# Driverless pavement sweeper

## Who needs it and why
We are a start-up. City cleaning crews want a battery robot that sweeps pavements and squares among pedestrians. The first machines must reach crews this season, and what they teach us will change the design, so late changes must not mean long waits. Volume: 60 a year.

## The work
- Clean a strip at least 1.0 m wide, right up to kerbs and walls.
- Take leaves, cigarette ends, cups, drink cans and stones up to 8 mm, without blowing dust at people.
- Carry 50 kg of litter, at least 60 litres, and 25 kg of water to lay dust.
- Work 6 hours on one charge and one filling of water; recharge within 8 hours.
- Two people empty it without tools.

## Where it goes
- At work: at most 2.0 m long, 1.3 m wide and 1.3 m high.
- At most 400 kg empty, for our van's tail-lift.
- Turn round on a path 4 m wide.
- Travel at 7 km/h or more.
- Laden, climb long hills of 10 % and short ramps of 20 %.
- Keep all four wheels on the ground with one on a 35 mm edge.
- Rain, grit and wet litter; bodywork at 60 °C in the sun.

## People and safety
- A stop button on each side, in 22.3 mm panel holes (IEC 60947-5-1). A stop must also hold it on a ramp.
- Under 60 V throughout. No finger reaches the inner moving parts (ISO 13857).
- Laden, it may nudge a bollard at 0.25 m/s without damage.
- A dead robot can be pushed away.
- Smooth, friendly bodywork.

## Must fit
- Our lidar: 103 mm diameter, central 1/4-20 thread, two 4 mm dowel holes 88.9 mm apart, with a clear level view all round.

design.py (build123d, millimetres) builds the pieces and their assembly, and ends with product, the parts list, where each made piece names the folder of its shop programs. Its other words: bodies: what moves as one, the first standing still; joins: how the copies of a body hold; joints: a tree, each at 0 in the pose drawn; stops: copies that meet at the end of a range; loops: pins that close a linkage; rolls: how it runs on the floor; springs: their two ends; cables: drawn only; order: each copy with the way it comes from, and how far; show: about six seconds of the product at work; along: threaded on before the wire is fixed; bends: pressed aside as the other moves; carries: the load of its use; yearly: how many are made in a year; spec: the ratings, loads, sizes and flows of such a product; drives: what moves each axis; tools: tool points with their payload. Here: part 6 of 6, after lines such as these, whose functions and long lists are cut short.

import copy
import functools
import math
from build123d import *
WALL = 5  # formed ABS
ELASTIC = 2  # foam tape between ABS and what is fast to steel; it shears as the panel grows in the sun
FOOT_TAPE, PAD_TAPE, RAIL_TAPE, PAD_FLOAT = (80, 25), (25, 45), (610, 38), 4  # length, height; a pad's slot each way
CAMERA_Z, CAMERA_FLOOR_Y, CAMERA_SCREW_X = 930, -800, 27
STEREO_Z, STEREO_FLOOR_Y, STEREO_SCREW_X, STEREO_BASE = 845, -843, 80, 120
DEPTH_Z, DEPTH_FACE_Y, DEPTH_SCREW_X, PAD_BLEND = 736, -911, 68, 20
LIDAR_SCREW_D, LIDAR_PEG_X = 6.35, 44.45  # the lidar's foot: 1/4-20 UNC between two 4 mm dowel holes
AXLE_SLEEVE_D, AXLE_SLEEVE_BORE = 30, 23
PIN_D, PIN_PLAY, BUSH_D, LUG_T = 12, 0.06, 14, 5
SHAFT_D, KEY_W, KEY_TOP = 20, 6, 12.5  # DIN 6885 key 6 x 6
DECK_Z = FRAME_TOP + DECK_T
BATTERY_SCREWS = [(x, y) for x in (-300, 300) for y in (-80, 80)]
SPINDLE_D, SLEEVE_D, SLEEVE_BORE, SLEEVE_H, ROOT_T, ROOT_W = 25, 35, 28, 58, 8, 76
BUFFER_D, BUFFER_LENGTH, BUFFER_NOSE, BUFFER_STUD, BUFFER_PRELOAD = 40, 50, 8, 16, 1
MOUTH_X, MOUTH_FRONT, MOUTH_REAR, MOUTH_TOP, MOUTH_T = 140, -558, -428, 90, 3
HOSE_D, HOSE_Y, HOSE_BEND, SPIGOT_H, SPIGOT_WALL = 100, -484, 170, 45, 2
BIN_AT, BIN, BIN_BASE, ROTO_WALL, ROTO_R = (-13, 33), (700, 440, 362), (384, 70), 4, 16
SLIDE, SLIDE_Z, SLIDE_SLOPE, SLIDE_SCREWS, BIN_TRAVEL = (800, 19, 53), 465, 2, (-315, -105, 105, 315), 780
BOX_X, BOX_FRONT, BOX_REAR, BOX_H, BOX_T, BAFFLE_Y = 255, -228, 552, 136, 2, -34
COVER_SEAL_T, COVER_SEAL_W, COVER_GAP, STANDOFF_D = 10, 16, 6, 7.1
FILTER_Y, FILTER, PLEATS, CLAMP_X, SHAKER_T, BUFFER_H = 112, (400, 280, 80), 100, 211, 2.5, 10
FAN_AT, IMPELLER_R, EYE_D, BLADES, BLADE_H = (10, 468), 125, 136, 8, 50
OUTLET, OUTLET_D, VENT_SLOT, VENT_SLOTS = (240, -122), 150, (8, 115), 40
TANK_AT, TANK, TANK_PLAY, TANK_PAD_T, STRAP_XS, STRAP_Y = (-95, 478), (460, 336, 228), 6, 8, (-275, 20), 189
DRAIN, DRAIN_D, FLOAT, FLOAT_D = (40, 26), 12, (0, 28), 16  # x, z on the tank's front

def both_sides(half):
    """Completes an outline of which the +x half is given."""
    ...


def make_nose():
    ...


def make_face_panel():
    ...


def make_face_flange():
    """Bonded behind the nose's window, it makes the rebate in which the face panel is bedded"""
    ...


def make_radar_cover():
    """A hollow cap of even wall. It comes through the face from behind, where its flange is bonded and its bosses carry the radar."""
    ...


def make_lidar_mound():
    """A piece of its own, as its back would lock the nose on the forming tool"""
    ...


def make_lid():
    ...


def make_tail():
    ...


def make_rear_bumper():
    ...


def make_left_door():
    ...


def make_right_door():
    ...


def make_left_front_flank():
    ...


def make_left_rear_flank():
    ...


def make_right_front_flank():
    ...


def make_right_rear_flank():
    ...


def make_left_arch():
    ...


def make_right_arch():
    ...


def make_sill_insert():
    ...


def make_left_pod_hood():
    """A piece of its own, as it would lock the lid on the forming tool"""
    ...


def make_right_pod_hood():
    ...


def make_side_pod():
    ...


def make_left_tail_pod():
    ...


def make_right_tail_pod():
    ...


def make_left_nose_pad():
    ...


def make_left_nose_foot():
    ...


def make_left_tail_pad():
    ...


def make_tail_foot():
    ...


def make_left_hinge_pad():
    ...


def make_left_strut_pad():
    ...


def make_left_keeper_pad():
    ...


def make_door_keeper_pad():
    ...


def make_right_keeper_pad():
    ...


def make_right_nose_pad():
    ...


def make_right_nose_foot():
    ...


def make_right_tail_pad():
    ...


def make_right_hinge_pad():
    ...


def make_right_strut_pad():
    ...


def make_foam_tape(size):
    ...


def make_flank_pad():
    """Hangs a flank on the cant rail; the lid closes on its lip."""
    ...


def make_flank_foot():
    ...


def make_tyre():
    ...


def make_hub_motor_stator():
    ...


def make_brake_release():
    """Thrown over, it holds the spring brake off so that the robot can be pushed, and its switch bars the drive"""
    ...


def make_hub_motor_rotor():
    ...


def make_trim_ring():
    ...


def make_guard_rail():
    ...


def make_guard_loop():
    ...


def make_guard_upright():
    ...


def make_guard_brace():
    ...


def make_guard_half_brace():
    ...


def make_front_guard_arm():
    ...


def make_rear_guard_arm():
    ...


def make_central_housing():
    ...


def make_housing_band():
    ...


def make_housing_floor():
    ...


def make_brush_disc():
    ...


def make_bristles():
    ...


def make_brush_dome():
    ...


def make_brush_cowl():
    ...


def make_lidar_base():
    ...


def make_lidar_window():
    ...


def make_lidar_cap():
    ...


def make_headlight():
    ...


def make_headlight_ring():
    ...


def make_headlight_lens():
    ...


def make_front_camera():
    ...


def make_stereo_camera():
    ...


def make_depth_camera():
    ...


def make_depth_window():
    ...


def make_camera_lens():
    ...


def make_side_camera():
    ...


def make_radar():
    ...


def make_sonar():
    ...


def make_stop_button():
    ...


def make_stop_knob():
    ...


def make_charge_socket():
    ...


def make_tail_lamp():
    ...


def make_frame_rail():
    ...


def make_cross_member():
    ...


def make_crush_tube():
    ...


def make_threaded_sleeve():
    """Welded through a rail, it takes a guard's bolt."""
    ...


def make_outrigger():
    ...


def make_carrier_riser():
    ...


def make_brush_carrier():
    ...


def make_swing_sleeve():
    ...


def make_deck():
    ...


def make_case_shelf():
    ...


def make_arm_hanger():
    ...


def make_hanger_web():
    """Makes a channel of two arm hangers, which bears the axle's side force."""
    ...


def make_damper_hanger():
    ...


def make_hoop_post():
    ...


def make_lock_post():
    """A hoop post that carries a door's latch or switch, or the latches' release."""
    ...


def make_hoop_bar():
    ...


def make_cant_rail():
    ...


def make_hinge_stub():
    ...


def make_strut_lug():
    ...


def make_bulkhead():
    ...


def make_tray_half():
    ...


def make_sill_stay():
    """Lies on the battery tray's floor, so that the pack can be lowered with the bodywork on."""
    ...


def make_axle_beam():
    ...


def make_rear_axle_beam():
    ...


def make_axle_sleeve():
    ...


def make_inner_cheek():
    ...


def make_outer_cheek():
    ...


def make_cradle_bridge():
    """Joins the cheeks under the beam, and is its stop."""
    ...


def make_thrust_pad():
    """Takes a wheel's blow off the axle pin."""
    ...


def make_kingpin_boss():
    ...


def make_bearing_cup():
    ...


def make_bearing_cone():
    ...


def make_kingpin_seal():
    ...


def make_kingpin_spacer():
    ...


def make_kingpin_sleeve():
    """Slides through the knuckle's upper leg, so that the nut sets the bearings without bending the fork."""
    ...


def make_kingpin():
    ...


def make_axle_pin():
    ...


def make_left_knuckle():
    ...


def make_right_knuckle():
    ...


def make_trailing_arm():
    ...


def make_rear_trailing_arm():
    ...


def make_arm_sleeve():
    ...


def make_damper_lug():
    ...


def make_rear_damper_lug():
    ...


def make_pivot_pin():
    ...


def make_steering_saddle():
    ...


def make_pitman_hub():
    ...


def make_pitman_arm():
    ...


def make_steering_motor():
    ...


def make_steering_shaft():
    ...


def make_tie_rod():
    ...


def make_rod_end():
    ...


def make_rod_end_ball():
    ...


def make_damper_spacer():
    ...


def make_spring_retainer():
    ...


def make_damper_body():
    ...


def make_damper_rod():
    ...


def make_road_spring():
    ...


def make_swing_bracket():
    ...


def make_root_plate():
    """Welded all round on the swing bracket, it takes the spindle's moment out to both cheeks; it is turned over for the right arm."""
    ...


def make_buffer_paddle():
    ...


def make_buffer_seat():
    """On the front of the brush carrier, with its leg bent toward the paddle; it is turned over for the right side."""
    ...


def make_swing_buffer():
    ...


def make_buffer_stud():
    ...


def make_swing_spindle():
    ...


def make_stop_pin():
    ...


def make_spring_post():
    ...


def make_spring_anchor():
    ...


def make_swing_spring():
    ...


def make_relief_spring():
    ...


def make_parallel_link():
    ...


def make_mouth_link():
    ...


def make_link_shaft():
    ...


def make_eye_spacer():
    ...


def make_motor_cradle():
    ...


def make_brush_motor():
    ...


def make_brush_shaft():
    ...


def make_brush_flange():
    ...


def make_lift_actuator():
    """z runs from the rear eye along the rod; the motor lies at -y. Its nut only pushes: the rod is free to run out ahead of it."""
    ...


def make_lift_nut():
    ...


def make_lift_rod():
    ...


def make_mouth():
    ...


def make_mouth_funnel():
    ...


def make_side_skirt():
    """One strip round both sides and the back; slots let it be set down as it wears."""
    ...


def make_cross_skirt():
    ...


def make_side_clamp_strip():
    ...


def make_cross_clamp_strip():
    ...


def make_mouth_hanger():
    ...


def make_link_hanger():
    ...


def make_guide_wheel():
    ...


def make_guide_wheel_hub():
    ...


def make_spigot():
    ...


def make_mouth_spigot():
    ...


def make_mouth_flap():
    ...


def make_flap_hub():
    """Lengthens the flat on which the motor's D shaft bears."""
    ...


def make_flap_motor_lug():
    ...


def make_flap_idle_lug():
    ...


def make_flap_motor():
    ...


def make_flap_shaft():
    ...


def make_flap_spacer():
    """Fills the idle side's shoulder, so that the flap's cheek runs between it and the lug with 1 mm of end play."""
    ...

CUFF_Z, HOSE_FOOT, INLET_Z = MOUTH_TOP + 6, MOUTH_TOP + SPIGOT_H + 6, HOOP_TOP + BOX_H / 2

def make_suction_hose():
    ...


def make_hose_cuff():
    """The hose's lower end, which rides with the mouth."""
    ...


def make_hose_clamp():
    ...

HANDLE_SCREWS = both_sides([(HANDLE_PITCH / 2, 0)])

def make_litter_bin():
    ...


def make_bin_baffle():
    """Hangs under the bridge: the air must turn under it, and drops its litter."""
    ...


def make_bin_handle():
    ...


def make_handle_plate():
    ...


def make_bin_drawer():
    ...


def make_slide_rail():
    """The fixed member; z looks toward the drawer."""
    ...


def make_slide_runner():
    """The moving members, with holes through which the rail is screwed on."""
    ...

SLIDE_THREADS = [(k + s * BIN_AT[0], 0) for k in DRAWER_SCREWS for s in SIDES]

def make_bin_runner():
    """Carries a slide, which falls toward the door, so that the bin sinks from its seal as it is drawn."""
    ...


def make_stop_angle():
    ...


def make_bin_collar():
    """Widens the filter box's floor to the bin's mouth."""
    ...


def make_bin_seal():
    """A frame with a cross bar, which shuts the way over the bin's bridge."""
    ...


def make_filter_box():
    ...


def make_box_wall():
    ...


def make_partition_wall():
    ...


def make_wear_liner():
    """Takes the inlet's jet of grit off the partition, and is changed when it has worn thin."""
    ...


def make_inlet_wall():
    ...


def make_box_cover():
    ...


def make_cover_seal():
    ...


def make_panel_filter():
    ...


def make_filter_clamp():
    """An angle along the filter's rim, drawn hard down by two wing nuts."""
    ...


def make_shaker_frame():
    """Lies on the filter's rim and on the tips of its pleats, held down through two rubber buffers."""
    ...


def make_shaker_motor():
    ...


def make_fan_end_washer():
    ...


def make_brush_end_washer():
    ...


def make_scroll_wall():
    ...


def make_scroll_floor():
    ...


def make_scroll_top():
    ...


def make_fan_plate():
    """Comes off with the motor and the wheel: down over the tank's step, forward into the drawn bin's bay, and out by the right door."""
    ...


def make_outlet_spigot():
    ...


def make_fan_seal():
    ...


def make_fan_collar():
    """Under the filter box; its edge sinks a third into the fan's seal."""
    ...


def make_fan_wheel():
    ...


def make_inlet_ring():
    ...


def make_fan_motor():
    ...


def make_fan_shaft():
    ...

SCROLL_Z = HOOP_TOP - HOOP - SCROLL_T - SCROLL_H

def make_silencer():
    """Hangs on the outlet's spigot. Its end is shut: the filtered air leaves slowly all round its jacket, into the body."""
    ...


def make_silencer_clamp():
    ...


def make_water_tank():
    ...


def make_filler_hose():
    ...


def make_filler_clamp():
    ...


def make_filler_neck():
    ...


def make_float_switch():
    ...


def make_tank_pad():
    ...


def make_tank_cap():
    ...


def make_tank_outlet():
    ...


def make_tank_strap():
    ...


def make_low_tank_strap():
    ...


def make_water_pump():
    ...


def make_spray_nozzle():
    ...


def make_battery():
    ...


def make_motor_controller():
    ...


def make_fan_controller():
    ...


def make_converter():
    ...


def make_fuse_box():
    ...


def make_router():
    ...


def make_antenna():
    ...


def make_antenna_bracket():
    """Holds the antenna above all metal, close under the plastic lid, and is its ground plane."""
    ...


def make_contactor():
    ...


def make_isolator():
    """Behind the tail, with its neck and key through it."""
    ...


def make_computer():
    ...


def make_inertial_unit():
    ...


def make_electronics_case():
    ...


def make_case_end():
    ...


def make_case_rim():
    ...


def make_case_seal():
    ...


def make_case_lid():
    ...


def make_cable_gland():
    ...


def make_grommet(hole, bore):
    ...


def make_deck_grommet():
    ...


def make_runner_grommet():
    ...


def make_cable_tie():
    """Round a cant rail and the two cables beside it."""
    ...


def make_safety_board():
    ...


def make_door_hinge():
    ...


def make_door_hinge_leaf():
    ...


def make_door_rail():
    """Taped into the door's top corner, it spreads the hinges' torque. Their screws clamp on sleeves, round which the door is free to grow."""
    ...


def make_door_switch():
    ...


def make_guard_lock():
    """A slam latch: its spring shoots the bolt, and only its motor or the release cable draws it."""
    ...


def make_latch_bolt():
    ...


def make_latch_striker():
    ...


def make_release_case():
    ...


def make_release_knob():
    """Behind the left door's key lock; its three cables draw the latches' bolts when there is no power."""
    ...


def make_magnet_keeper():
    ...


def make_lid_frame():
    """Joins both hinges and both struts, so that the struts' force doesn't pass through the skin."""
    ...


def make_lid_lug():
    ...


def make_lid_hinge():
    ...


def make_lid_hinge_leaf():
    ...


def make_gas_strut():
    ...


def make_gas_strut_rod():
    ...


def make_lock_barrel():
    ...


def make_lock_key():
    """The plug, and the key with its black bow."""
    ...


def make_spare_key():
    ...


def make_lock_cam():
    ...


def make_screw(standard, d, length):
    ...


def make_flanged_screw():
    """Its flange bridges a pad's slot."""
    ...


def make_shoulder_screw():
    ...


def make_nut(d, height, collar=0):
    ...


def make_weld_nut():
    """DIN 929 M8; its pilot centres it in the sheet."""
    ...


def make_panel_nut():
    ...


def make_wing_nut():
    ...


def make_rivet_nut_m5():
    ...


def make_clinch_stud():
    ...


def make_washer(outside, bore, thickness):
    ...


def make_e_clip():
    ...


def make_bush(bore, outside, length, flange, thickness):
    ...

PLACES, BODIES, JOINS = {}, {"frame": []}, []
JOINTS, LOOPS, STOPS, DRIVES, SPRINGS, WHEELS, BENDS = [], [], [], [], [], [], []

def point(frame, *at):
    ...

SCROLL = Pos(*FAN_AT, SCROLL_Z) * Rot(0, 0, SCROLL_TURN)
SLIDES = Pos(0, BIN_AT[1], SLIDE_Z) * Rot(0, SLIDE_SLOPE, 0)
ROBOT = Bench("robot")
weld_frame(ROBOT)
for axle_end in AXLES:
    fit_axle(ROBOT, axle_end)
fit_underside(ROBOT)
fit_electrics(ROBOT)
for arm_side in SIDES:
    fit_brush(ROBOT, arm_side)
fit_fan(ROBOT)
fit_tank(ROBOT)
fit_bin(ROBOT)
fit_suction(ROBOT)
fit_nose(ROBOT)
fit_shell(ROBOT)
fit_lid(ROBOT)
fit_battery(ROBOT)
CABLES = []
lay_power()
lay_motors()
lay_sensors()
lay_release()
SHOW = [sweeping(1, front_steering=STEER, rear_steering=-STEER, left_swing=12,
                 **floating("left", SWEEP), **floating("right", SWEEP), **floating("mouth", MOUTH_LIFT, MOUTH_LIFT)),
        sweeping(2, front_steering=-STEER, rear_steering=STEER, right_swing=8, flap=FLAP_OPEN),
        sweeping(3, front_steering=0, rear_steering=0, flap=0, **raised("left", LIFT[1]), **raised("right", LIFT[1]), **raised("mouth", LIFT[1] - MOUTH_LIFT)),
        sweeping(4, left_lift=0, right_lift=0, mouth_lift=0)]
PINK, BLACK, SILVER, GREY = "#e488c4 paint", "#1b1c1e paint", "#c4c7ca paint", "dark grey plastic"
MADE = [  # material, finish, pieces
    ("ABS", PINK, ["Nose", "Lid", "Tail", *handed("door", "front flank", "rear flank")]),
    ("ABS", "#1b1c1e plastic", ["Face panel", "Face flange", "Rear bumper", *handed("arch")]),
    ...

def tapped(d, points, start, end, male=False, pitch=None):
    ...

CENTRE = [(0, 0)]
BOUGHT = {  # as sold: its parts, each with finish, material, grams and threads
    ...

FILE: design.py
    "polyurethane wheel 75 x 25 with sealed ball bearings, bore 8, 60 kg": [("Guide wheel", "black plastic", "PA6", 90), ("Guide wheel hub", "zinc steel", "steel", 24)],
    "telescopic slide 800 x 53 x 19, travel 780, 120 kg a pair, locks in and out": [
        ("Slide rail", "zinc steel", "steel", 950), ("Slide runner", "zinc steel", "steel", 1500, tapped(5, SLIDE_THREADS, SLIDE[1], 6))],
    "bow handle 150 mm, M6, 1000 N": [("Bin handle", "black plastic", "PA6-GF30", 95, tapped(6, HANDLE_SCREWS, 0, 12))],
    "hollow sponge EPDM seal, D 20 x 18, slip-coated, 60 N/m, joined into a frame with a cross bar": [("Bin seal", "black rubber", "foam", 195)],
    "hollow rubber buffer 18 x 12, bore 6.5, 45 Shore A": [("Shaker buffer", "black rubber", "rubber NR", 3)],
    "self-adhesive EPDM foam pad 50 x 28 x 8": [("Tank pad", "black rubber", "foam", 2)],
    "side brush 460 mm, polypropylene, four holes on 100": [("Brush disc", "black plastic", "PP", 520), ("Bristles", "#f2cf16 plastic", "PP", 800)],
    "coil-over shock absorber, 190 between eyes, bore 12": [
        ("Damper body", BLACK, "steel", 450), ("Damper rod", "chrome", "steel", 200), ("Spring retainer", "aluminium", "aluminium", 22)],
    "gas spring with eyes 8/18, stroke 200, length 485, 150 N": [("Gas strut", BLACK, "steel", 150), ("Gas strut rod", "chrome", "steel", 90)],
    "taper roller bearing DIN 720 30203 A (17 x 40 x 13.25)": [("Bearing cup", "steel", "steel", 25), ("Bearing cone", "steel", "steel", 50)],
    "radial lip seal DIN 3760 AS 25 x 40 x 7, NBR": [("Kingpin seal", "black rubber", "rubber NBR", 9)],
    "flanged plain bush 12 x 14 x 9, flange 20, plastic": [("Pivot bush", GREY, "acetal (POM)", 0.8)],
    "flanged plain bush 20 x 23 x 16.5, flange 30, plastic": [("Axle bush", GREY, "acetal (POM)", 3)],
    "flanged plain bush 25 x 28 x 21.5, flange 35, plastic": [("Swing bush", GREY, "acetal (POM)", 4.5)],
    "cellular polyurethane buffer 40 x 50, 20 J and 2.5 kN at 70 %, stud M8 x 16": [
        ("Swing buffer", "black rubber", "foam", 30), ("Buffer stud", "zinc steel", "steel", 26, tapped(8, CENTRE, 0, -BUFFER_STUD, True))],
    "rod end ISO 12240-4 K, male M10, bore 10": [
        ("Rod end", "zinc steel", "steel", 44, [{"male": True, "d": 10, "pitch": 1.5, "from": [19, 0, 0], "to": [48, 0, 0]}]),
        ("Rod end ball", "steel", "steel", 16)],
    "LiFePO4 battery 48 V 150 Ah with protection board, thermistors and 125 A fuse": [("Battery", BLACK, "steel", 65000, tapped(8, BATTERY_SCREWS, 0, 16))],
    "two-channel brushless motor controller 48 V, 2 x 30 A, CAN, brake outputs, IP65": [("Motor controller", "aluminium", "aluminium", 650)],
    "single-channel brushless motor controller 48 V, 60 A, peak 100 A, CAN, IP65": [("Fan controller", "aluminium", "aluminium", 900)],
    "DC-DC converter 48 V to 24 V, limited to 10 A, IP67": [("Converter 24 V", "aluminium", "aluminium", 420)],
    "DC-DC converter 48 V to 12 V, limited to 10 A, IP67": [("Converter 12 V", "aluminium", "aluminium", 420)],
    "fuse box 58 V 150 A, 8 ways on two feeds, with negative bus, IP66": [("Fuse box", "black plastic", "PA6", 600)],
    "DC contactor 48 V 150 A, coil 24 V, with precharge, IP67": [("Contactor", "black plastic", "PA6", 420)],
    "two-pole DC relay 58 V 50 A, coil 12 V, with one NC contact, IP67": [("Charge relay", "black plastic", "PA6", 300)],
    "battery isolator switch 48 V 200 A with key, neck M22, IP67": [("Isolator", "black plastic", "PA6", 260, tapped(22, CENTRE, -WALL, 10, True, 1))],
    "LTE router with GNSS receiver, 12 V 5 W, two SMA sockets, IP67": [("Router", "aluminium", "aluminium", 200)],
    "puck antenna 90 mm, active GNSS L1/L2 and LTE, two coaxial leads, neck M22, IP67": [
        ("Antenna", "black plastic", "ABS", 170, tapped(22, CENTRE, 0, -16, True, 1))],
    "fanless navigation computer 12 V 40 W, CAN, Ethernet switch": [("Computer", BLACK, "aluminium", 1100)],
    "inertial measuring unit 5 V 0.5 W, USB": [("Inertial unit", "#d9731a paint", "aluminium", 55)],
    "16-line lidar 12 V 8 W, 103 mm": [("Lidar base", SILVER, "aluminium", 430, tapped(LIDAR_SCREW_D, CENTRE, 0, 7.1, pitch=1.27)),
                                       ("Lidar window", "#08090c plastic", "PC", 330), ("Lidar cap", BLACK, "aluminium", 90)],
    "wide-angle camera 5 V 1 W, USB": [("Front camera", "black plastic", "aluminium", 70, tapped(3, both_sides([(CAMERA_SCREW_X, 0)]), 0, -8)),
                                       ("Front camera lens", "#39424c plastic", "glass", 2)],
    "stereo camera 5 V 2 W, base 120, USB": [("Stereo camera", "black plastic", "aluminium", 170, tapped(3, both_sides([(STEREO_SCREW_X, 0)]), 0, -8)),
                                             ("Stereo camera lens", "#39424c plastic", "glass", 2)],
    "depth camera 5 V 3 W, 124 x 29, USB": [("Depth camera", "aluminium", "aluminium", 110, tapped(3, both_sides([(DEPTH_SCREW_X, 0)]), 0, -8)),
                                            ("Depth window", "#08090c plastic", "glass", 8)],
    "bullet camera 5 V 1 W, 14 mm, USB": [("Side camera", "#39424c plastic", "aluminium", 5)],
    "77 GHz radar 12 V 3 W, CAN": [("Radar", "black plastic", "PBT-GF30", 130)],
    "ultrasonic sensor 24 V 0.3 W, 20 mm, LIN": [("Sonar", "black plastic", "ABS", 14)],
    "LED headlight with ring 24 V 15 W, 94 mm, neck M22": [("Headlight", "black plastic", "aluminium", 300, tapped(22, CENTRE, 0, -18, True, 1)),
                                                          ("Headlight ring", "white plastic", "PC", 12), ("Headlight lens", "#6d757d plastic", "PC", 30)],
    "LED marker lamp 24 V 2 W, 104 x 64": [("Tail lamp", "#6b3a22 plastic", "PC", 60)],
    "sealed emergency stop button IP67, neck M22, mushroom 40 mm, 2 NC, 24 V 3 A": [("Stop button", "#c4c7ca plastic", "PA6", 30, tapped(22, CENTRE, 0, -16, True, 1)),
                                                                    ("Stop knob", "#d81e1e plastic", "PA6", 15)],
    "charging socket 58 V 30 A with pilot contact and cap, neck M22": [("Charge socket", "black plastic", "PA6", 50, tapped(22, CENTRE, 0, -24, True, 1))],
    "ring nut M22 x 1": [("Panel nut M22", "black plastic", "PA6", 2, tapped(22, CENTRE, 0, 6, pitch=1))],
    "vibration motor 24 V 20 W": [("Shaker motor", "aluminium", "aluminium", 650)],
    "diaphragm pump 24 V 10 W, 0.3 l/min, relief valve to its inlet at 2.5 bar": [("Water pump", "black plastic", "PP", 260)],
    "mist nozzle M8, 2 l/h at 4 bar, with anti-drip valve 0.5 bar, hose tail 4": [("Spray nozzle", "brass", "brass", 14, tapped(8, CENTRE, 0, 8, True))],
    "barbed tank outlet 12 mm with strainer, hose tail 6": [("Tank outlet", "black rubber", "rubber EPDM", 5)],
    "vented snap-in cap for a 30 mm hole": [("Tank cap", "black plastic", "TPE", 18)],
    "flush filler neck, hose tail 40": [("Filler neck", "black plastic", "ABS", 25)],
    "rubber elbow hose 40 mm": [("Filler hose", "black rubber", "rubber EPDM", 140)],
    "float switch 24 V 0.5 A, with grommet for a 16 mm hole": [("Float switch", "black plastic", "TPE", 15)],
    "worm-drive hose clip 32-50": [("Filler clamp", "stainless steel", "stainless steel", 24)],
    "worm-drive hose clip 140-160": [("Silencer clamp", "stainless steel", "stainless steel", 52)],
    "wired polyurethane stretch hose 100 mm, with cuffs": [("Suction hose", "black rubber", "TPU", 860), ("Hose cuff", "black rubber", "TPU", 45)],
    "worm-drive hose clip 90-110": [("Hose clamp", "stainless steel", "stainless steel", 40)],
    "pleated polyester panel filter 400 x 280 x 80, 3.6 m2, with sealing rim": [("Panel filter", "white plastic", "PET", 1700)],
    "diffusing outlet silencer 150 mm, closed end, slotted jacket of 0.07 m2 free area": [("Silencer", "aluminium", "aluminium", 1400)],
    "double-sided acrylic foam tape 2 mm, 80 x 25": [("Foot tape", "black rubber", "foam", 3)],
    "double-sided acrylic foam tape 2 mm, 45 x 25": [("Pad tape", "black rubber", "foam", 1.7)],
    "double-sided acrylic foam tape 2 mm, 610 x 38": [("Rail tape", "black rubber", "foam", 35)],
    "split cable gland for seven 5 mm cables, hole 32, IP65": [("Cable gland", "black rubber", "rubber EPDM", 11)],
    "offset torque hinge 64 mm, 5 N m": [("Door hinge", "black paint", "stainless steel", 78), ("Door hinge leaf", "black paint", "stainless steel", 24)],
    "strap torque hinge 64 mm, 5 N m": [("Lid hinge", "black paint", "stainless steel", 128), ("Lid hinge leaf", "black paint", "stainless steel", 40)],
    "cam lock 19 mm, quarter turn, with key": [
        ("Lock barrel", "chrome", "zinc", 16, tapped(19, CENTRE, 0, -8, True, 1)),
        ("Lock key", "black plastic", "zinc", 20), ("Lock cam", "zinc steel", "steel", 12)],
    "spare key on a split ring of 1.6 mm wire": [("Spare key", "black plastic", "steel", 8)],
    "nylon spacer 8.2 x 14 x 6": [("Flap spacer", "black plastic", "PA6", 0.7)],
    "stainless spacer sleeve 4.3 x 6 x 7": [("Hinge spacer", "stainless steel", "stainless steel", 0.8)],
    "shoulder screw 8 x 10, M6, ISO 7379, 12.9": [("Shoulder screw", "blackened steel", "steel", 11, tapped(6, CENTRE, -2.6, -11, True))],
    "flanged button screw M5 x 16, stainless A2, ISO 7380-2": [
        ("Flanged screw M5x16", "stainless steel", "stainless steel", 3.6, tapped(5, CENTRE, 0, -16, True))],
    "hex flange bolt M6 x 12, class 8.8, zinc plated, DIN 6921": [("Flange bolt M6x12", "zinc steel", "steel", 7, tapped(6, CENTRE, 0, -12, True))],
    "hexagon weld nut M8, DIN 929": [("Weld nut M8", "steel", "steel", 5, tapped(8, CENTRE, -0.9, 5.6))],
    "large or penny washer ISO7093 M6, 18 x 1.6, zinc steel": [("Large washer M6", "zinc steel", "steel", 3)],
    "blind rivet nut M5, flush head, hole 7": [("Rivet nut M5", "zinc steel", "steel", 1.4, tapped(5, CENTRE, -4.5, -11))],
    "ring nut M19 x 1, thin": [("Ring nut M19", "zinc steel", "steel", 3, tapped(19, CENTRE, 0, 2.5, pitch=1))],
    "large or penny washer ISO7093 M8, 24 x 2, zinc steel": [("Large washer M8", "zinc steel", "steel", 6)],
    "socket cap screw M6 x 16 with locking patch, DIN 267-28": [("Patch screw M6x16", "zinc steel", "steel", 6, tapped(6, CENTRE, 0, -16, True))],
    "socket cap screw M8 x 20 with locking patch, DIN 267-28": [("Patch screw M8x20", "zinc steel", "steel", 13, tapped(8, CENTRE, 0, -20, True))],
    "socket cap screw 1/4-20 UNC x 5/8": [("Lidar screw", "stainless steel", "stainless steel", 6, tapped(LIDAR_SCREW_D, CENTRE, 0, -15.9, True, 1.27))],
    "wing nut M6 with nylon locking insert": [("Wing nut M6", "zinc steel", "zinc", 8, tapped(6, CENTRE, 0, 7.8))],
    "slam latch with a gear motor of 24 V 4 W, locked without power, holds 1000 N, with bolt contact and cable release, IP67": [
        ("Guard lock", "black plastic", "zinc", 130), ("Latch bolt", "stainless steel", "stainless steel", 6)],
    "striker for a slam latch, plate 72 x 25": [("Latch striker", "stainless steel", "stainless steel", 60)],
    "release knob with three Bowden cables, stroke 8": [("Release case", "black plastic", "PA6", 25), ("Release knob", "#d81e1e plastic", "PA6", 6)],
    "coded door switch with a permanent magnet of 40 N, 24 V 0.5 A, IP67": [("Door switch", "black plastic", "PA6", 70)],
    "coded keeper plate for a magnetic door switch, 40 x 25 x 4": [("Magnet keeper", "zinc steel", "steel", 31)],
    "oblong rubber grommet, hole 70 x 44, 3 mm panel": [("Deck grommet", "black rubber", "rubber EPDM", 6)],
    "oblong rubber grommet, hole 80 x 20, 3 mm panel": [("Runner grommet", "black rubber", "rubber EPDM", 5)],
    "cable tie 4.8 x 200, nylon, 220 N": [("Cable tie", "black plastic", "PA6", 1.45)],
    "rubber grommet, hole 9, bore 5": [("Small grommet", "black rubber", "rubber EPDM", 1)]}
SCREWS = [("Button screw M", "ISO7380 M", ["3x6", "3x10", "4x8", "4x12", "4x16", "5x10", "5x12", "5x16", "5x20", "6x12"]),
          ("Cap screw M", "ISO4762 M", ["8x16", "8x25", "8x30", "8x45"]), ("Bolt M", "ISO4017 M", ["8x55", "10x35"]),
          ("Set screw M", "ISO4026 M", ["5x8"]), ("Tapping screw ", "TAPPING ", ["3.5x16", "3.5x19"]), ("Lock nut M", "ISO7040 M", ["5", "8", "10", "16"])]
STANDARD = {"Jam nut M8": "ISO4035 M8", "Jam nut M10": "ISO4035 M10", "Washer M16": "ISO7089 M16", "E-clip": "DIN6799 9", "Standoff M5": "STANDOFF M5x8",
            "Clinch stud M6": "STUD M6x110", "Standoff M3": "STANDOFF M3x10",
            **{name + size: norm + size for name, norm, sizes in SCREWS for size in sizes}}

PIECES = {name: {"folder": name.lower().replace(" ", "_"), "material": material, "finish": finish} for material, finish, names in MADE for name in names}
PIECES |= {name: {"bought": norm, "finish": "blackened steel" if name == "Button screw M3x10" else "zinc steel"} for name, norm in STANDARD.items()}
STAINLESS = ("Button screw M3x6", "Button screw M4", "Button screw M5", "Button screw M6", "Tapping screw", "Set screw", "Lock nut M5",
             "Clinch stud", "Standoff M5", "E-clip")  # against spray and wet litter; the chassis bolts are plated class 8.8
PIECES |= {name: {"bought": f"{norm} stainless" if norm.startswith(("ISO", "TAPPING")) else norm, "material": "stainless steel", "finish": "stainless steel"}
           for name, norm in STANDARD.items() if name.startswith(STAINLESS)}
PIECES |= {name: {"bought": sold, **dict(zip(("finish", "material", "grams", "threads"), data))} for sold, parts in BOUGHT.items() for name, *data in parts}
for clip in ("Hose clamp", "Silencer clamp", "Cable tie"):
    PIECES[clip]["flexible"] = True


def copies(name, piece):
    return [place * piece for place in PLACES[name]]


if __name__ == "__main__":
    assembly = Compound(children=[
        *copies("Frame rail", make_frame_rail()),  # Frame rail
        *copies("Cross member", make_cross_member()),  # Cross member
        *copies("Outrigger", make_outrigger()),  # Outrigger
        *copies("Carrier riser", make_carrier_riser()),  # Carrier riser
        *copies("Threaded sleeve", make_threaded_sleeve()),  # Threaded sleeve
        *copies("Crush tube", make_crush_tube()),  # Crush tube
        *copies("Spring anchor", make_spring_anchor()),  # Spring anchor
        *copies("Damper hanger", make_damper_hanger()),  # Damper hanger
        *copies("Arm hanger", make_arm_hanger()),  # Arm hanger
        *copies("Hanger web", make_hanger_web()),  # Hanger web
        *copies("Brush carrier", make_brush_carrier()),  # Brush carrier
        *copies("Swing sleeve", make_swing_sleeve()),  # Swing sleeve
        *copies("Buffer seat", make_buffer_seat()),  # Buffer seat
        *copies("Case shelf", make_case_shelf()),  # Case shelf
        *copies("Deck", make_deck()),  # Deck
        *copies("Weld nut M8", make_weld_nut()),  # Weld nut M8
        *copies("Bin runner", make_bin_runner()),  # Bin runner
        *copies("Stop angle", make_stop_angle()),  # Stop angle
        *copies("Hoop post", make_hoop_post()),  # Hoop post
        *copies("Hoop bar", make_hoop_bar()),  # Hoop bar
        *copies("Bulkhead", make_bulkhead()),  # Bulkhead
        *copies("Lock post", make_lock_post()),  # Lock post
        *copies("Cant rail", make_cant_rail()),  # Cant rail
        *copies("Hinge stub", make_hinge_stub()),  # Hinge stub
        *copies("Strut lug", make_strut_lug()),  # Strut lug
        *copies("Rivet nut M5", make_rivet_nut_m5()),  # Rivet nut M5
        *copies("Swing bush", make_bush(SPINDLE_D, SLEEVE_BORE, 21.5, 35, 1.5)),  # Swing bush
        *copies("Buffer stud", make_buffer_stud()),  # Buffer stud
        *copies("Swing buffer", make_swing_buffer()),  # Swing buffer
        *copies("Deck grommet", make_deck_grommet()),  # Deck grommet
        *copies("Runner grommet", make_runner_grommet()),  # Runner grommet
        *copies("Tank pad", make_tank_pad()),  # Tank pad
        *copies("Axle beam", make_axle_beam()),  # Axle beam
        *copies("Steering saddle", make_steering_saddle()),  # Steering saddle
        *copies("Kingpin boss", make_kingpin_boss()),  # Kingpin boss
        *copies("Trailing arm", make_trailing_arm()),  # Trailing arm
        *copies("Arm sleeve", make_arm_sleeve()),  # Arm sleeve
        *copies("Damper lug", make_damper_lug()),  # Damper lug
        *copies("Pivot bush", make_bush(PIN_D, BUSH_D, 9, 20, 1)),  # Pivot bush
        *copies("Bearing cup", make_bearing_cup()),  # Bearing cup
        *copies("Bearing cone", make_bearing_cone()),  # Bearing cone
        *copies("Kingpin seal", make_kingpin_seal()),  # Kingpin seal
        *copies("Kingpin spacer", make_kingpin_spacer()),  # Kingpin spacer
        *copies("Hub motor stator", make_hub_motor_stator()),  # Hub motor stator
        *copies("Hub motor rotor", make_hub_motor_rotor()),  # Hub motor rotor

        *copies("Tyre", make_tyre()),  # Tyre
        *copies("Brake release", make_brake_release()),  # Brake release
        *copies("Trim ring", make_trim_ring()),  # Trim ring
        *copies("Button screw M4x12", make_screw("ISO7380", 4, 12)),  # Button screw M4x12
        *copies("Left knuckle", make_left_knuckle()),  # Left knuckle
        *copies("Patch screw M8x20", make_screw("ISO4762", 8, 20)),  # Patch screw M8x20
        *copies("Kingpin sleeve", make_kingpin_sleeve()),  # Kingpin sleeve
        *copies("Kingpin", make_kingpin()),  # Kingpin
        *copies("Washer M16", make_washer(30, 17, 3)),  # Washer M16
        *copies("Lock nut M16", make_nut(16, 14.8, 4.8)),  # Lock nut M16
        *copies("Right knuckle", make_right_knuckle()),  # Right knuckle
        *copies("Pitman arm", make_pitman_arm()),  # Pitman arm
        *copies("Pitman hub", make_pitman_hub()),  # Pitman hub
        *copies("Steering motor", make_steering_motor()),  # Steering motor
        *copies("Steering shaft", make_steering_shaft()),  # Steering shaft
        *copies("Cap screw M8x25", make_screw("ISO4762", 8, 25)),  # Cap screw M8x25
        *copies("Lock nut M8", make_nut(8, 6.8, 2.4)),  # Lock nut M8
        *copies("Set screw M5x8", make_screw("ISO4026", 5, 8)),  # Set screw M5x8
        *copies("Tie rod", make_tie_rod()),  # Tie rod
        *copies("Jam nut M10", make_nut(10, 5)),  # Jam nut M10
        *copies("Rod end", make_rod_end()),  # Rod end
        *copies("Rod end ball", make_rod_end_ball()),  # Rod end ball
        *copies("Bolt M10x35", make_screw("ISO4017", 10, 35)),  # Bolt M10x35
        *copies("Lock nut M10", make_nut(10, 8.4, 3)),  # Lock nut M10
        *copies("Damper body", make_damper_body()),  # Damper body
        *copies("Damper rod", make_damper_rod()),  # Damper rod
        *copies("Road spring", make_road_spring()),  # Road spring
        *copies("Spring retainer", make_spring_retainer()),  # Spring retainer
        *copies("Damper spacer", make_damper_spacer()),  # Damper spacer
        *copies("Pivot pin", make_pivot_pin()),  # Pivot pin
        *copies("E-clip", make_e_clip()),  # E-clip
        *copies("Rear axle beam", make_rear_axle_beam()),  # Rear axle beam
        *copies("Axle sleeve", make_axle_sleeve()),  # Axle sleeve
        *copies("Axle bush", make_bush(SHAFT_D, AXLE_SLEEVE_BORE, 16.5, 30, 1.5)),  # Axle bush
        *copies("Inner cheek", make_inner_cheek()),  # Inner cheek
        *copies("Cradle bridge", make_cradle_bridge()),  # Cradle bridge
        *copies("Outer cheek", make_outer_cheek()),  # Outer cheek
        *copies("Rear trailing arm", make_rear_trailing_arm()),  # Rear trailing arm
        *copies("Rear damper lug", make_rear_damper_lug()),  # Rear damper lug
        *copies("Thrust pad", make_thrust_pad()),  # Thrust pad
        *copies("Axle pin", make_axle_pin()),  # Axle pin
        *copies("Guard rail", make_guard_rail()),  # Guard rail
        *copies("Guard upright", make_guard_upright()),  # Guard upright
        *copies("Guard loop", make_guard_loop()),  # Guard loop
        *copies("Front guard arm", make_front_guard_arm()),  # Front guard arm
        *copies("Guard brace", make_guard_brace()),  # Guard brace
        *copies("Guard half brace", make_guard_half_brace()),  # Guard half brace
        *copies("Housing floor", make_housing_floor()),  # Housing floor
        *copies("Housing band", make_housing_band()),  # Housing band
        *copies("Central housing", make_central_housing()),  # Central housing
        *copies("Link hanger", make_link_hanger()),  # Link hanger
        *copies("Button screw M5x16", make_screw("ISO7380", 5, 16)),  # Button screw M5x16
        *copies("Water pump", make_water_pump()),  # Water pump
        *copies("Lock nut M5", make_nut(5, 4.7, 1.5)),  # Lock nut M5
        *copies("Spray nozzle", make_spray_nozzle()),  # Spray nozzle
        *copies("Jam nut M8", make_nut(8, 4)),  # Jam nut M8
        *copies("Mouth", make_mouth()),  # Mouth
        *copies("Mouth funnel", make_mouth_funnel()),  # Mouth funnel
        *copies("Mouth spigot", make_mouth_spigot()),  # Mouth spigot
        *copies("Mouth hanger", make_mouth_hanger()),  # Mouth hanger
        *copies("Flap motor lug", make_flap_motor_lug()),  # Flap motor lug
        *copies("Flap idle lug", make_flap_idle_lug()),  # Flap idle lug
        *copies("Side skirt", make_side_skirt()),  # Side skirt
        *copies("Side clamp strip", make_side_clamp_strip()),  # Side clamp strip
        *copies("Button screw M5x20", make_screw("ISO7380", 5, 20)),  # Button screw M5x20
        *copies("Guide wheel hub", make_guide_wheel_hub()),  # Guide wheel hub
        *copies("Guide wheel", make_guide_wheel()),  # Guide wheel
        *copies("Cap screw M8x45", make_screw("ISO4762", 8, 45)),  # Cap screw M8x45
        *copies("Mouth flap", make_mouth_flap()),  # Mouth flap
        *copies("Flap hub", make_flap_hub()),  # Flap hub
        *copies("Cross skirt", make_cross_skirt()),  # Cross skirt
        *copies("Cross clamp strip", make_cross_clamp_strip()),  # Cross clamp strip
        *copies("Flap motor", make_flap_motor()),  # Flap motor
        *copies("Flap shaft", make_flap_shaft()),  # Flap shaft
        *copies("Flap spacer", make_flap_spacer()),  # Flap spacer
        *copies("Button screw M4x8", make_screw("ISO7380", 4, 8)),  # Button screw M4x8
        *copies("Shoulder screw", make_shoulder_screw()),  # Shoulder screw
        *copies("Lift actuator", make_lift_actuator()),  # Lift actuator
        *copies("Lift nut", make_lift_nut()),  # Lift nut
        *copies("Lift rod", make_lift_rod()),  # Lift rod
        *copies("Eye spacer", make_eye_spacer()),  # Eye spacer
        *copies("Link shaft", make_link_shaft()),  # Link shaft
        *copies("Mouth link", make_mouth_link()),  # Mouth link
        *copies("Flange bolt M6x12", make_screw("DIN6921", 6, 12)),  # Flange bolt M6x12
        *copies("Rear guard arm", make_rear_guard_arm()),  # Rear guard arm
        *copies("Cable tie", make_cable_tie()),  # Cable tie
        *copies("Motor controller", make_motor_controller()),  # Motor controller
        *copies("Converter 24 V", make_converter()),  # Converter 24 V
        *copies("Converter 12 V", make_converter()),  # Converter 12 V
        *copies("Fuse box", make_fuse_box()),  # Fuse box
        *copies("Router", make_router()),  # Router
        *copies("Contactor", make_contactor()),  # Contactor
        *copies("Charge relay", make_contactor()),  # Charge relay
        *copies("Fan controller", make_fan_controller()),  # Fan controller
        *copies("Antenna bracket", make_antenna_bracket()),  # Antenna bracket
        *copies("Antenna", make_antenna()),  # Antenna
        *copies("Electronics case", make_electronics_case()),  # Electronics case
        *copies("Case end", make_case_end()),  # Case end
        *copies("Case rim", make_case_rim()),  # Case rim
        *copies("Standoff M5", make_washer(STANDOFF_D, 5, BOX_T + COVER_GAP)),  # Standoff M5
        *copies("Standoff M3", make_washer(4.2, 3, 10)),  # Standoff M3
        *copies("Cable gland", make_cable_gland()),  # Cable gland
        *copies("Safety board", make_safety_board()),  # Safety board
        *copies("Button screw M3x6", make_screw("ISO7380", 3, 6)),  # Button screw M3x6
        *copies("Computer", make_computer()),  # Computer
        *copies("Inertial unit", make_inertial_unit()),  # Inertial unit
        *copies("Button screw M5x12", make_screw("ISO7380", 5, 12)),  # Button screw M5x12
        *copies("Case lid", make_case_lid()),  # Case lid
        *copies("Case seal", make_case_seal()),  # Case seal
        *copies("Button screw M5x10", make_screw("ISO7380", 5, 10)),  # Button screw M5x10
        *copies("Guard lock", make_guard_lock()),  # Guard lock
        *copies("Latch bolt", make_latch_bolt()),  # Latch bolt
        *copies("Door switch", make_door_switch()),  # Door switch
        *copies("Release case", make_release_case()),  # Release case
        *copies("Release knob", make_release_knob()),  # Release knob
        *copies("Motor cradle", make_motor_cradle()),  # Motor cradle
        *copies("Brush motor", make_brush_motor()),  # Brush motor
        *copies("Brush shaft", make_brush_shaft()),  # Brush shaft
        *copies("Button screw M6x12", make_screw("ISO7380", 6, 12)),  # Button screw M6x12
        *copies("Swing bracket", make_swing_bracket()),  # Swing bracket
        *copies("Root plate", make_root_plate()),  # Root plate
        *copies("Swing spindle", make_swing_spindle()),  # Swing spindle
        *copies("Stop pin", make_stop_pin()),  # Stop pin
        *copies("Spring post", make_spring_post()),  # Spring post
        *copies("Buffer paddle", make_buffer_paddle()),  # Buffer paddle
        *copies("Parallel link", make_parallel_link()),  # Parallel link
        *copies("Relief spring", make_relief_spring()),  # Relief spring
        *copies("Brush cowl", make_brush_cowl()),  # Brush cowl
        *copies("Brush dome", make_brush_dome()),  # Brush dome
        *copies("Tapping screw 3.5x19", make_screw("TAPPING", 3.5, 19)),  # Tapping screw 3.5x19
        *copies("Brush flange", make_brush_flange()),  # Brush flange
        *copies("Brush end washer", make_brush_end_washer()),  # Brush end washer
        *copies("Brush disc", make_brush_disc()),  # Brush disc
        *copies("Bristles", make_bristles()),  # Bristles
        *copies("Large washer M8", make_washer(24, 8.4, 2)),  # Large washer M8
        *copies("Cap screw M8x30", make_screw("ISO4762", 8, 30)),  # Cap screw M8x30
        *copies("Swing spring", make_swing_spring()),  # Swing spring
        *copies("Scroll floor", make_scroll_floor()),  # Scroll floor
        *copies("Scroll wall", make_scroll_wall()),  # Scroll wall
        *copies("Scroll top", make_scroll_top()),  # Scroll top
        *copies("Inlet ring", make_inlet_ring()),  # Inlet ring
        *copies("Outlet spigot", make_outlet_spigot()),  # Outlet spigot
        *copies("Fan plate", make_fan_plate()),  # Fan plate
        *copies("Fan motor", make_fan_motor()),  # Fan motor
        *copies("Fan shaft", make_fan_shaft()),  # Fan shaft
        *copies("Fan wheel", make_fan_wheel()),  # Fan wheel
        *copies("Fan end washer", make_fan_end_washer()),  # Fan end washer
        *copies("Patch screw M6x16", make_screw("ISO4762", 6, 16)),  # Patch screw M6x16
        *copies("Silencer", make_silencer()),  # Silencer
        *copies("Silencer clamp", make_silencer_clamp()),  # Silencer clamp
        *copies("Fan seal", make_fan_seal()),  # Fan seal
        *copies("Water tank", make_water_tank()),  # Water tank
        *copies("Tank outlet", make_tank_outlet()),  # Tank outlet
        *copies("Float switch", make_float_switch()),  # Float switch
        *copies("Filler hose", make_filler_hose()),  # Filler hose
        *copies("Filler clamp", make_filler_clamp()),  # Filler clamp
        *copies("Tank strap", make_tank_strap()),  # Tank strap
        *copies("Low tank strap", make_low_tank_strap()),  # Low tank strap
        *copies("Slide rail", make_slide_rail()),  # Slide rail
        *copies("Slide runner", make_slide_runner()),  # Slide runner
        *copies("Bin drawer", make_bin_drawer()),  # Bin drawer
        *copies("Litter bin", make_litter_bin()),  # Litter bin
        *copies("Bin handle", make_bin_handle()),  # Bin handle
        *copies("Handle plate", make_handle_plate()),  # Handle plate
        *copies("Bin baffle", make_bin_baffle()),  # Bin baffle
        *copies("Filter box", make_filter_box()),  # Filter box
        *copies("Box wall", make_box_wall()),  # Box wall
        *copies("Partition wall", make_partition_wall()),  # Partition wall
        *copies("Inlet wall", make_inlet_wall()),  # Inlet wall
        *copies("Spigot", make_spigot()),  # Spigot
        *copies("Bin collar", make_bin_collar()),  # Bin collar
        *copies("Clinch stud M6", make_clinch_stud()),  # Clinch stud M6
        *copies("Small grommet", make_grommet(9, 5)),  # Small grommet
        *copies("Bin seal", make_bin_seal()),  # Bin seal
        *copies("Fan collar", make_fan_collar()),  # Fan collar
        *copies("Wear liner", make_wear_liner()),  # Wear liner
        *copies("Panel filter", make_panel_filter()),  # Panel filter
        *copies("Filter clamp", make_filter_clamp()),  # Filter clamp
        *copies("Shaker frame", make_shaker_frame()),  # Shaker frame
        *copies("Shaker motor", make_shaker_motor()),  # Shaker motor
        *copies("Shaker buffer", make_washer(18, 6.5, BUFFER_H + 2)),  # Shaker buffer
        *copies("Large washer M6", make_washer(18, 6.4, 1.6)),  # Large washer M6
        *copies("Wing nut M6", make_wing_nut()),  # Wing nut M6
        *copies("Suction hose", make_suction_hose()),  # Suction hose
        *copies("Hose cuff", make_hose_cuff()),  # Hose cuff
        *copies("Hose clamp", make_hose_clamp()),  # Hose clamp
        *copies("Box cover", make_box_cover()),  # Box cover
        *copies("Cover seal", make_cover_seal()),  # Cover seal
        *copies("Nose", make_nose()),  # Nose
        *copies("Face flange", make_face_flange()),  # Face flange
        *copies("Face panel", make_face_panel()),  # Face panel
        *copies("Left nose pad", make_left_nose_pad()),  # Left nose pad
        *copies("Left nose foot", make_left_nose_foot()),  # Left nose foot
        *copies("Headlight", make_headlight()),  # Headlight
        *copies("Headlight ring", make_headlight_ring()),  # Headlight ring
        *copies("Headlight lens", make_headlight_lens()),  # Headlight lens
        *copies("Panel nut M22", make_panel_nut()),  # Panel nut M22
        *copies("Right nose pad", make_right_nose_pad()),  # Right nose pad
        *copies("Right nose foot", make_right_nose_foot()),  # Right nose foot
        *copies("Lidar mound", make_lidar_mound()),  # Lidar mound
        *copies("Lidar base", make_lidar_base()),  # Lidar base
        *copies("Lidar window", make_lidar_window()),  # Lidar window
        *copies("Lidar cap", make_lidar_cap()),  # Lidar cap
        *copies("Lidar screw", make_screw("ISO4762", LIDAR_SCREW_D, 15.9)),  # Lidar screw
        *copies("Front camera", make_front_camera()),  # Front camera
        *copies("Front camera lens", make_camera_lens()),  # Front camera lens
        *copies("Stereo camera", make_stereo_camera()),  # Stereo camera
        *copies("Stereo camera lens", make_camera_lens()),  # Stereo camera lens
        *copies("Depth camera", make_depth_camera()),  # Depth camera
        *copies("Depth window", make_depth_window()),  # Depth window
        *copies("Button screw M3x10", make_screw("ISO7380", 3, 10)),  # Button screw M3x10
        *copies("Radar cover", make_radar_cover()),  # Radar cover
        *copies("Radar", make_radar()),  # Radar
        *copies("Sonar", make_sonar()),  # Sonar
        *copies("Stop button", make_stop_button()),  # Stop button
        *copies("Stop knob", make_stop_knob()),  # Stop knob
        *copies("Tail", make_tail()),  # Tail
        *copies("Rear bumper", make_rear_bumper()),  # Rear bumper
        *copies("Tail foot", make_tail_foot()),  # Tail foot
        *copies("Charge socket", make_charge_socket()),  # Charge socket
        *copies("Isolator", make_isolator()),  # Isolator
        *copies("Left tail pad", make_left_tail_pad()),  # Left tail pad
        *copies("Left tail pod", make_left_tail_pod()),  # Left tail pod
        *copies("Tail lamp", make_tail_lamp()),  # Tail lamp
        *copies("Right tail pad", make_right_tail_pad()),  # Right tail pad
        *copies("Right tail pod", make_right_tail_pod()),  # Right tail pod
        *copies("Filler neck", make_filler_neck()),  # Filler neck
        *copies("Tank cap", make_tank_cap()),  # Tank cap
        *copies("Left arch", make_left_arch()),  # Left arch
        *copies("Sill stay", make_sill_stay()),  # Sill stay
        *copies("Sill insert", make_sill_insert()),  # Sill insert
        *copies("Left front flank", make_left_front_flank()),  # Left front flank
        *copies("Left rear flank", make_left_rear_flank()),  # Left rear flank
        *copies("Flank pad", make_flank_pad()),  # Flank pad
        *copies("Flank foot", make_flank_foot()),  # Flank foot
        *copies("Flanged screw M5x16", make_flanged_screw()),  # Flanged screw M5x16
        *copies("Foot tape", make_foam_tape(FOOT_TAPE)),  # Foot tape
        *copies("Pad tape", make_foam_tape(PAD_TAPE)),  # Pad tape
        *copies("Left door", make_left_door()),  # Left door
        *copies("Door rail", make_door_rail()),  # Door rail
        *copies("Rail tape", make_foam_tape(RAIL_TAPE)),  # Rail tape
        *copies("Hinge spacer", make_washer(6, 4.3, WALL + ELASTIC)),  # Hinge spacer
        *copies("Button screw M4x16", make_screw("ISO7380", 4, 16)),  # Button screw M4x16
        *copies("Door keeper pad", make_door_keeper_pad()),  # Door keeper pad
        *copies("Magnet keeper", make_magnet_keeper()),  # Magnet keeper
        *copies("Door hinge leaf", make_door_hinge_leaf()),  # Door hinge leaf
        *copies("Door hinge", make_door_hinge()),  # Door hinge
        *copies("Lock barrel", make_lock_barrel()),  # Lock barrel
        *copies("Lock key", make_lock_key()),  # Lock key
        *copies("Ring nut M19", make_washer(24, 19, 2.5)),  # Ring nut M19
        *copies("Lock cam", make_lock_cam()),  # Lock cam
        *copies("Right arch", make_right_arch()),  # Right arch
        *copies("Right front flank", make_right_front_flank()),  # Right front flank
        *copies("Right rear flank", make_right_rear_flank()),  # Right rear flank
        *copies("Right door", make_right_door()),  # Right door
        *copies("Latch striker", make_latch_striker()),  # Latch striker
        *copies("Tapping screw 3.5x16", make_screw("TAPPING", 3.5, 16)),  # Tapping screw 3.5x16
        *copies("Spare key", make_spare_key()),  # Spare key
        *copies("Lid frame", make_lid_frame()),  # Lid frame
        *copies("Lid", make_lid()),  # Lid
        *copies("Lid lug", make_lid_lug()),  # Lid lug
        *copies("Lid hinge leaf", make_lid_hinge_leaf()),  # Lid hinge leaf
        *copies("Lid hinge", make_lid_hinge()),  # Lid hinge
        *copies("Left hinge pad", make_left_hinge_pad()),  # Left hinge pad
        *copies("Left strut pad", make_left_strut_pad()),  # Left strut pad
        *copies("Left keeper pad", make_left_keeper_pad()),  # Left keeper pad
        *copies("Left pod hood", make_left_pod_hood()),  # Left pod hood
        *copies("Side pod", make_side_pod()),  # Side pod
        *copies("Side camera", make_side_camera()),  # Side camera
        *copies("Right hinge pad", make_right_hinge_pad()),  # Right hinge pad
        *copies("Right strut pad", make_right_strut_pad()),  # Right strut pad
        *copies("Right keeper pad", make_right_keeper_pad()),  # Right keeper pad
        *copies("Right pod hood", make_right_pod_hood()),  # Right pod hood
        *copies("Gas strut", make_gas_strut()),  # Gas strut
        *copies("Gas strut rod", make_gas_strut_rod()),  # Gas strut rod
        *copies("Tray half", make_tray_half()),  # Tray half
        *copies("Battery", make_battery()),  # Battery
        *copies("Cap screw M8x16", make_screw("ISO4762", 8, 16)),  # Cap screw M8x16
        *copies("Bolt M8x55", make_screw("ISO4017", 8, 55)),  # Bolt M8x55
    ])


product = {
    "name": "Autonomous street sweeper",
    "yearly": 60,
    "pieces": PIECES,
    "bodies": BODIES,
    # Screws without a lock nut or patch go in with thread locker, which is not listed
    "joins": JOINS,
    "joints": JOINTS,
    "stops": STOPS,
    "bends": BENDS + [["Suction hose-1", part] for part in ("Hose cuff-1", "Mouth spigot-1", "Hose clamp-2")],  # the hose shortens as the mouth rises
    "loops": LOOPS,
    # Road springs: 23 N/mm, 550 N as drawn, which is the empty robot's front corner; 630 N laden, 1370 N on the bump stop.
    # Swing springs: 3.6 N/mm, 110 N with the brush out and its paddle on the buffer, 220 N with it in, 13 N at the end of the breakaway.
    # A blow from ahead moves the brush 49 mm rearward, and the buffer takes the 18 J of the laden robot at 0.3 m/s.
    # Relief springs: 1.7 N/mm, 175 N; they bear 41 N of a brush head's 66, so that it floats on the road with 25 N, which takes 4 N m.
    "springs": SPRINGS,
    # Wheels: 8 km/h; laden, the rated torque climbs 8 degrees, and a ramp of 20 % takes 35 N m of the 40 to which the controller limits each wheel.
    # Fan at 6000 rpm: 79 m/s at the blades' tips, 0.28 m3/s at 3.1 kPa, 2.1 N m; 32 m/s under the flap's lip and 36 m/s in the hose.
    # Fan at 5000 rpm, its usual speed: 0.23 m3/s, 860 W, 30 m/s in the hose and 0.065 m/s through the filter; a 10 mm stone floats at 26 m/s.
    # The exhaust leaves the silencer's slots at 3.8 m/s, and the body's open underside and seams at about 1 m/s.
    "drives": DRIVES,
    "rolls": {"along": [0, -1, 0], "wheels": WHEELS},
    "tools": [{"on": "Bin drawer-1", "at": point(SLIDES, 0, 0, BIN[2] / 2), "payload_kg": 50},
              {"on": "Water tank-1", "at": [TANK_AT[0] - 35, TANK_AT[1], DECK_Z + 100], "payload_kg": 25}],
    "carries": [{"on": ["Litter bin-1"], "newtons": 490}, {"on": ["Water tank-1"], "newtons": 245}],
    # Rails, all under 60 V and isolated from the frame
    #   48 V, 125 A: battery and its fuse -> isolator in the tail -> fuse box -> contactor -> fuse box, on 25 mm2;
    #   four 40 A ways -> motor controllers, on 2 x 6 mm2; one 60 A way -> fan controller, on 2 x 10 mm2.
    #   48 V ahead of the contactor: two 10 A ways -> converters; one 30 A way <- charge relay <- charging socket, which is dead until
    #   the charger's pilot closes the relay.
    #   24 V, 10 A: converter -> safety board, with fuses of 4 A for the bridges, 2 A for pump and shaker, 2.5 A for brakes and contactor coil,
    #   2 A for the lamps, 1 A for the latches, 0.5 A for the stop loop and 0.5 A for sonars and logic.
    #   12 V, 10 A: converter -> computer, router, lidar, radar.   5 V, 2 A: computer -> cameras, inertial unit.
    # Drivers; one cable bears the phases, encoder and brake of each motor
    #   Controller 1: both brush motors.   2: both steering motors.   3: right hub motors.   4: left hub motors.
    #   Fan controller, 60 A and 100 A peak, on 3 x 10 mm2: the fan draws 31 A at full suction, 36 A at its rating and 89 A at its peak.
    #   Safety board, behind its stop relays: three lift actuators, flap motor, pump, shaker, contactor coil and the brakes' supply.
    #   Safety board, ahead of them: lamps, the three latches, which take power only to open, and the CAN bus from controller to controller.
    # Inputs
    #   Safety board: both stop buttons, the latches' contacts, the door switch and the charge relay's contact, any of which drops the relays,
    #   so that every drive dies and the spring brakes close; the flap's angle sensor; the tank's float switch, which stops the pump; eight sonars on LIN.
    #   Computer: lidar, radar, five cameras, inertial unit, router, safety board.   Router: GNSS and LTE antenna, on two coaxial leads.
    #   Controllers 3 and 4: the switches of the brakes' hand releases.   Fan controller: a current too low for the speed tells of a blinded filter.
    "cables": CABLES,
    "order": ROBOT.steps,
    "show": SHOW,
    "spec": {"grams": 325000,
             "volts": 48, "watts": 2800, "run_hours": 6,  # 2800 W at most; the hours are those of 7.2 kWh at the mean of 1200 W
             "flows": [{"of": "air", "bar": 0.03, "in": [0, HOSE_Y, MOUTH_TOP + 20], "out": point(SLIDES, 0, 0, BIN[2] / 2), "bore": 90},
                       {"of": "air", "bar": 0.03, "in": [*FAN_AT, INLET_Z], "out": point(SCROLL, *OUTLET, DECK_Z + 20 - SCROLL_Z)},
                       {"of": "water", "bar": 0.02, "in": [*TANK_AT, DECK_Z + TANK[2] / 2],
                        "out": [TANK_AT[0] + DRAIN[0], TANK_AT[1] - TANK[1] / 2 - 10, DECK_Z + DRAIN[1]], "bore": 3}]},
}
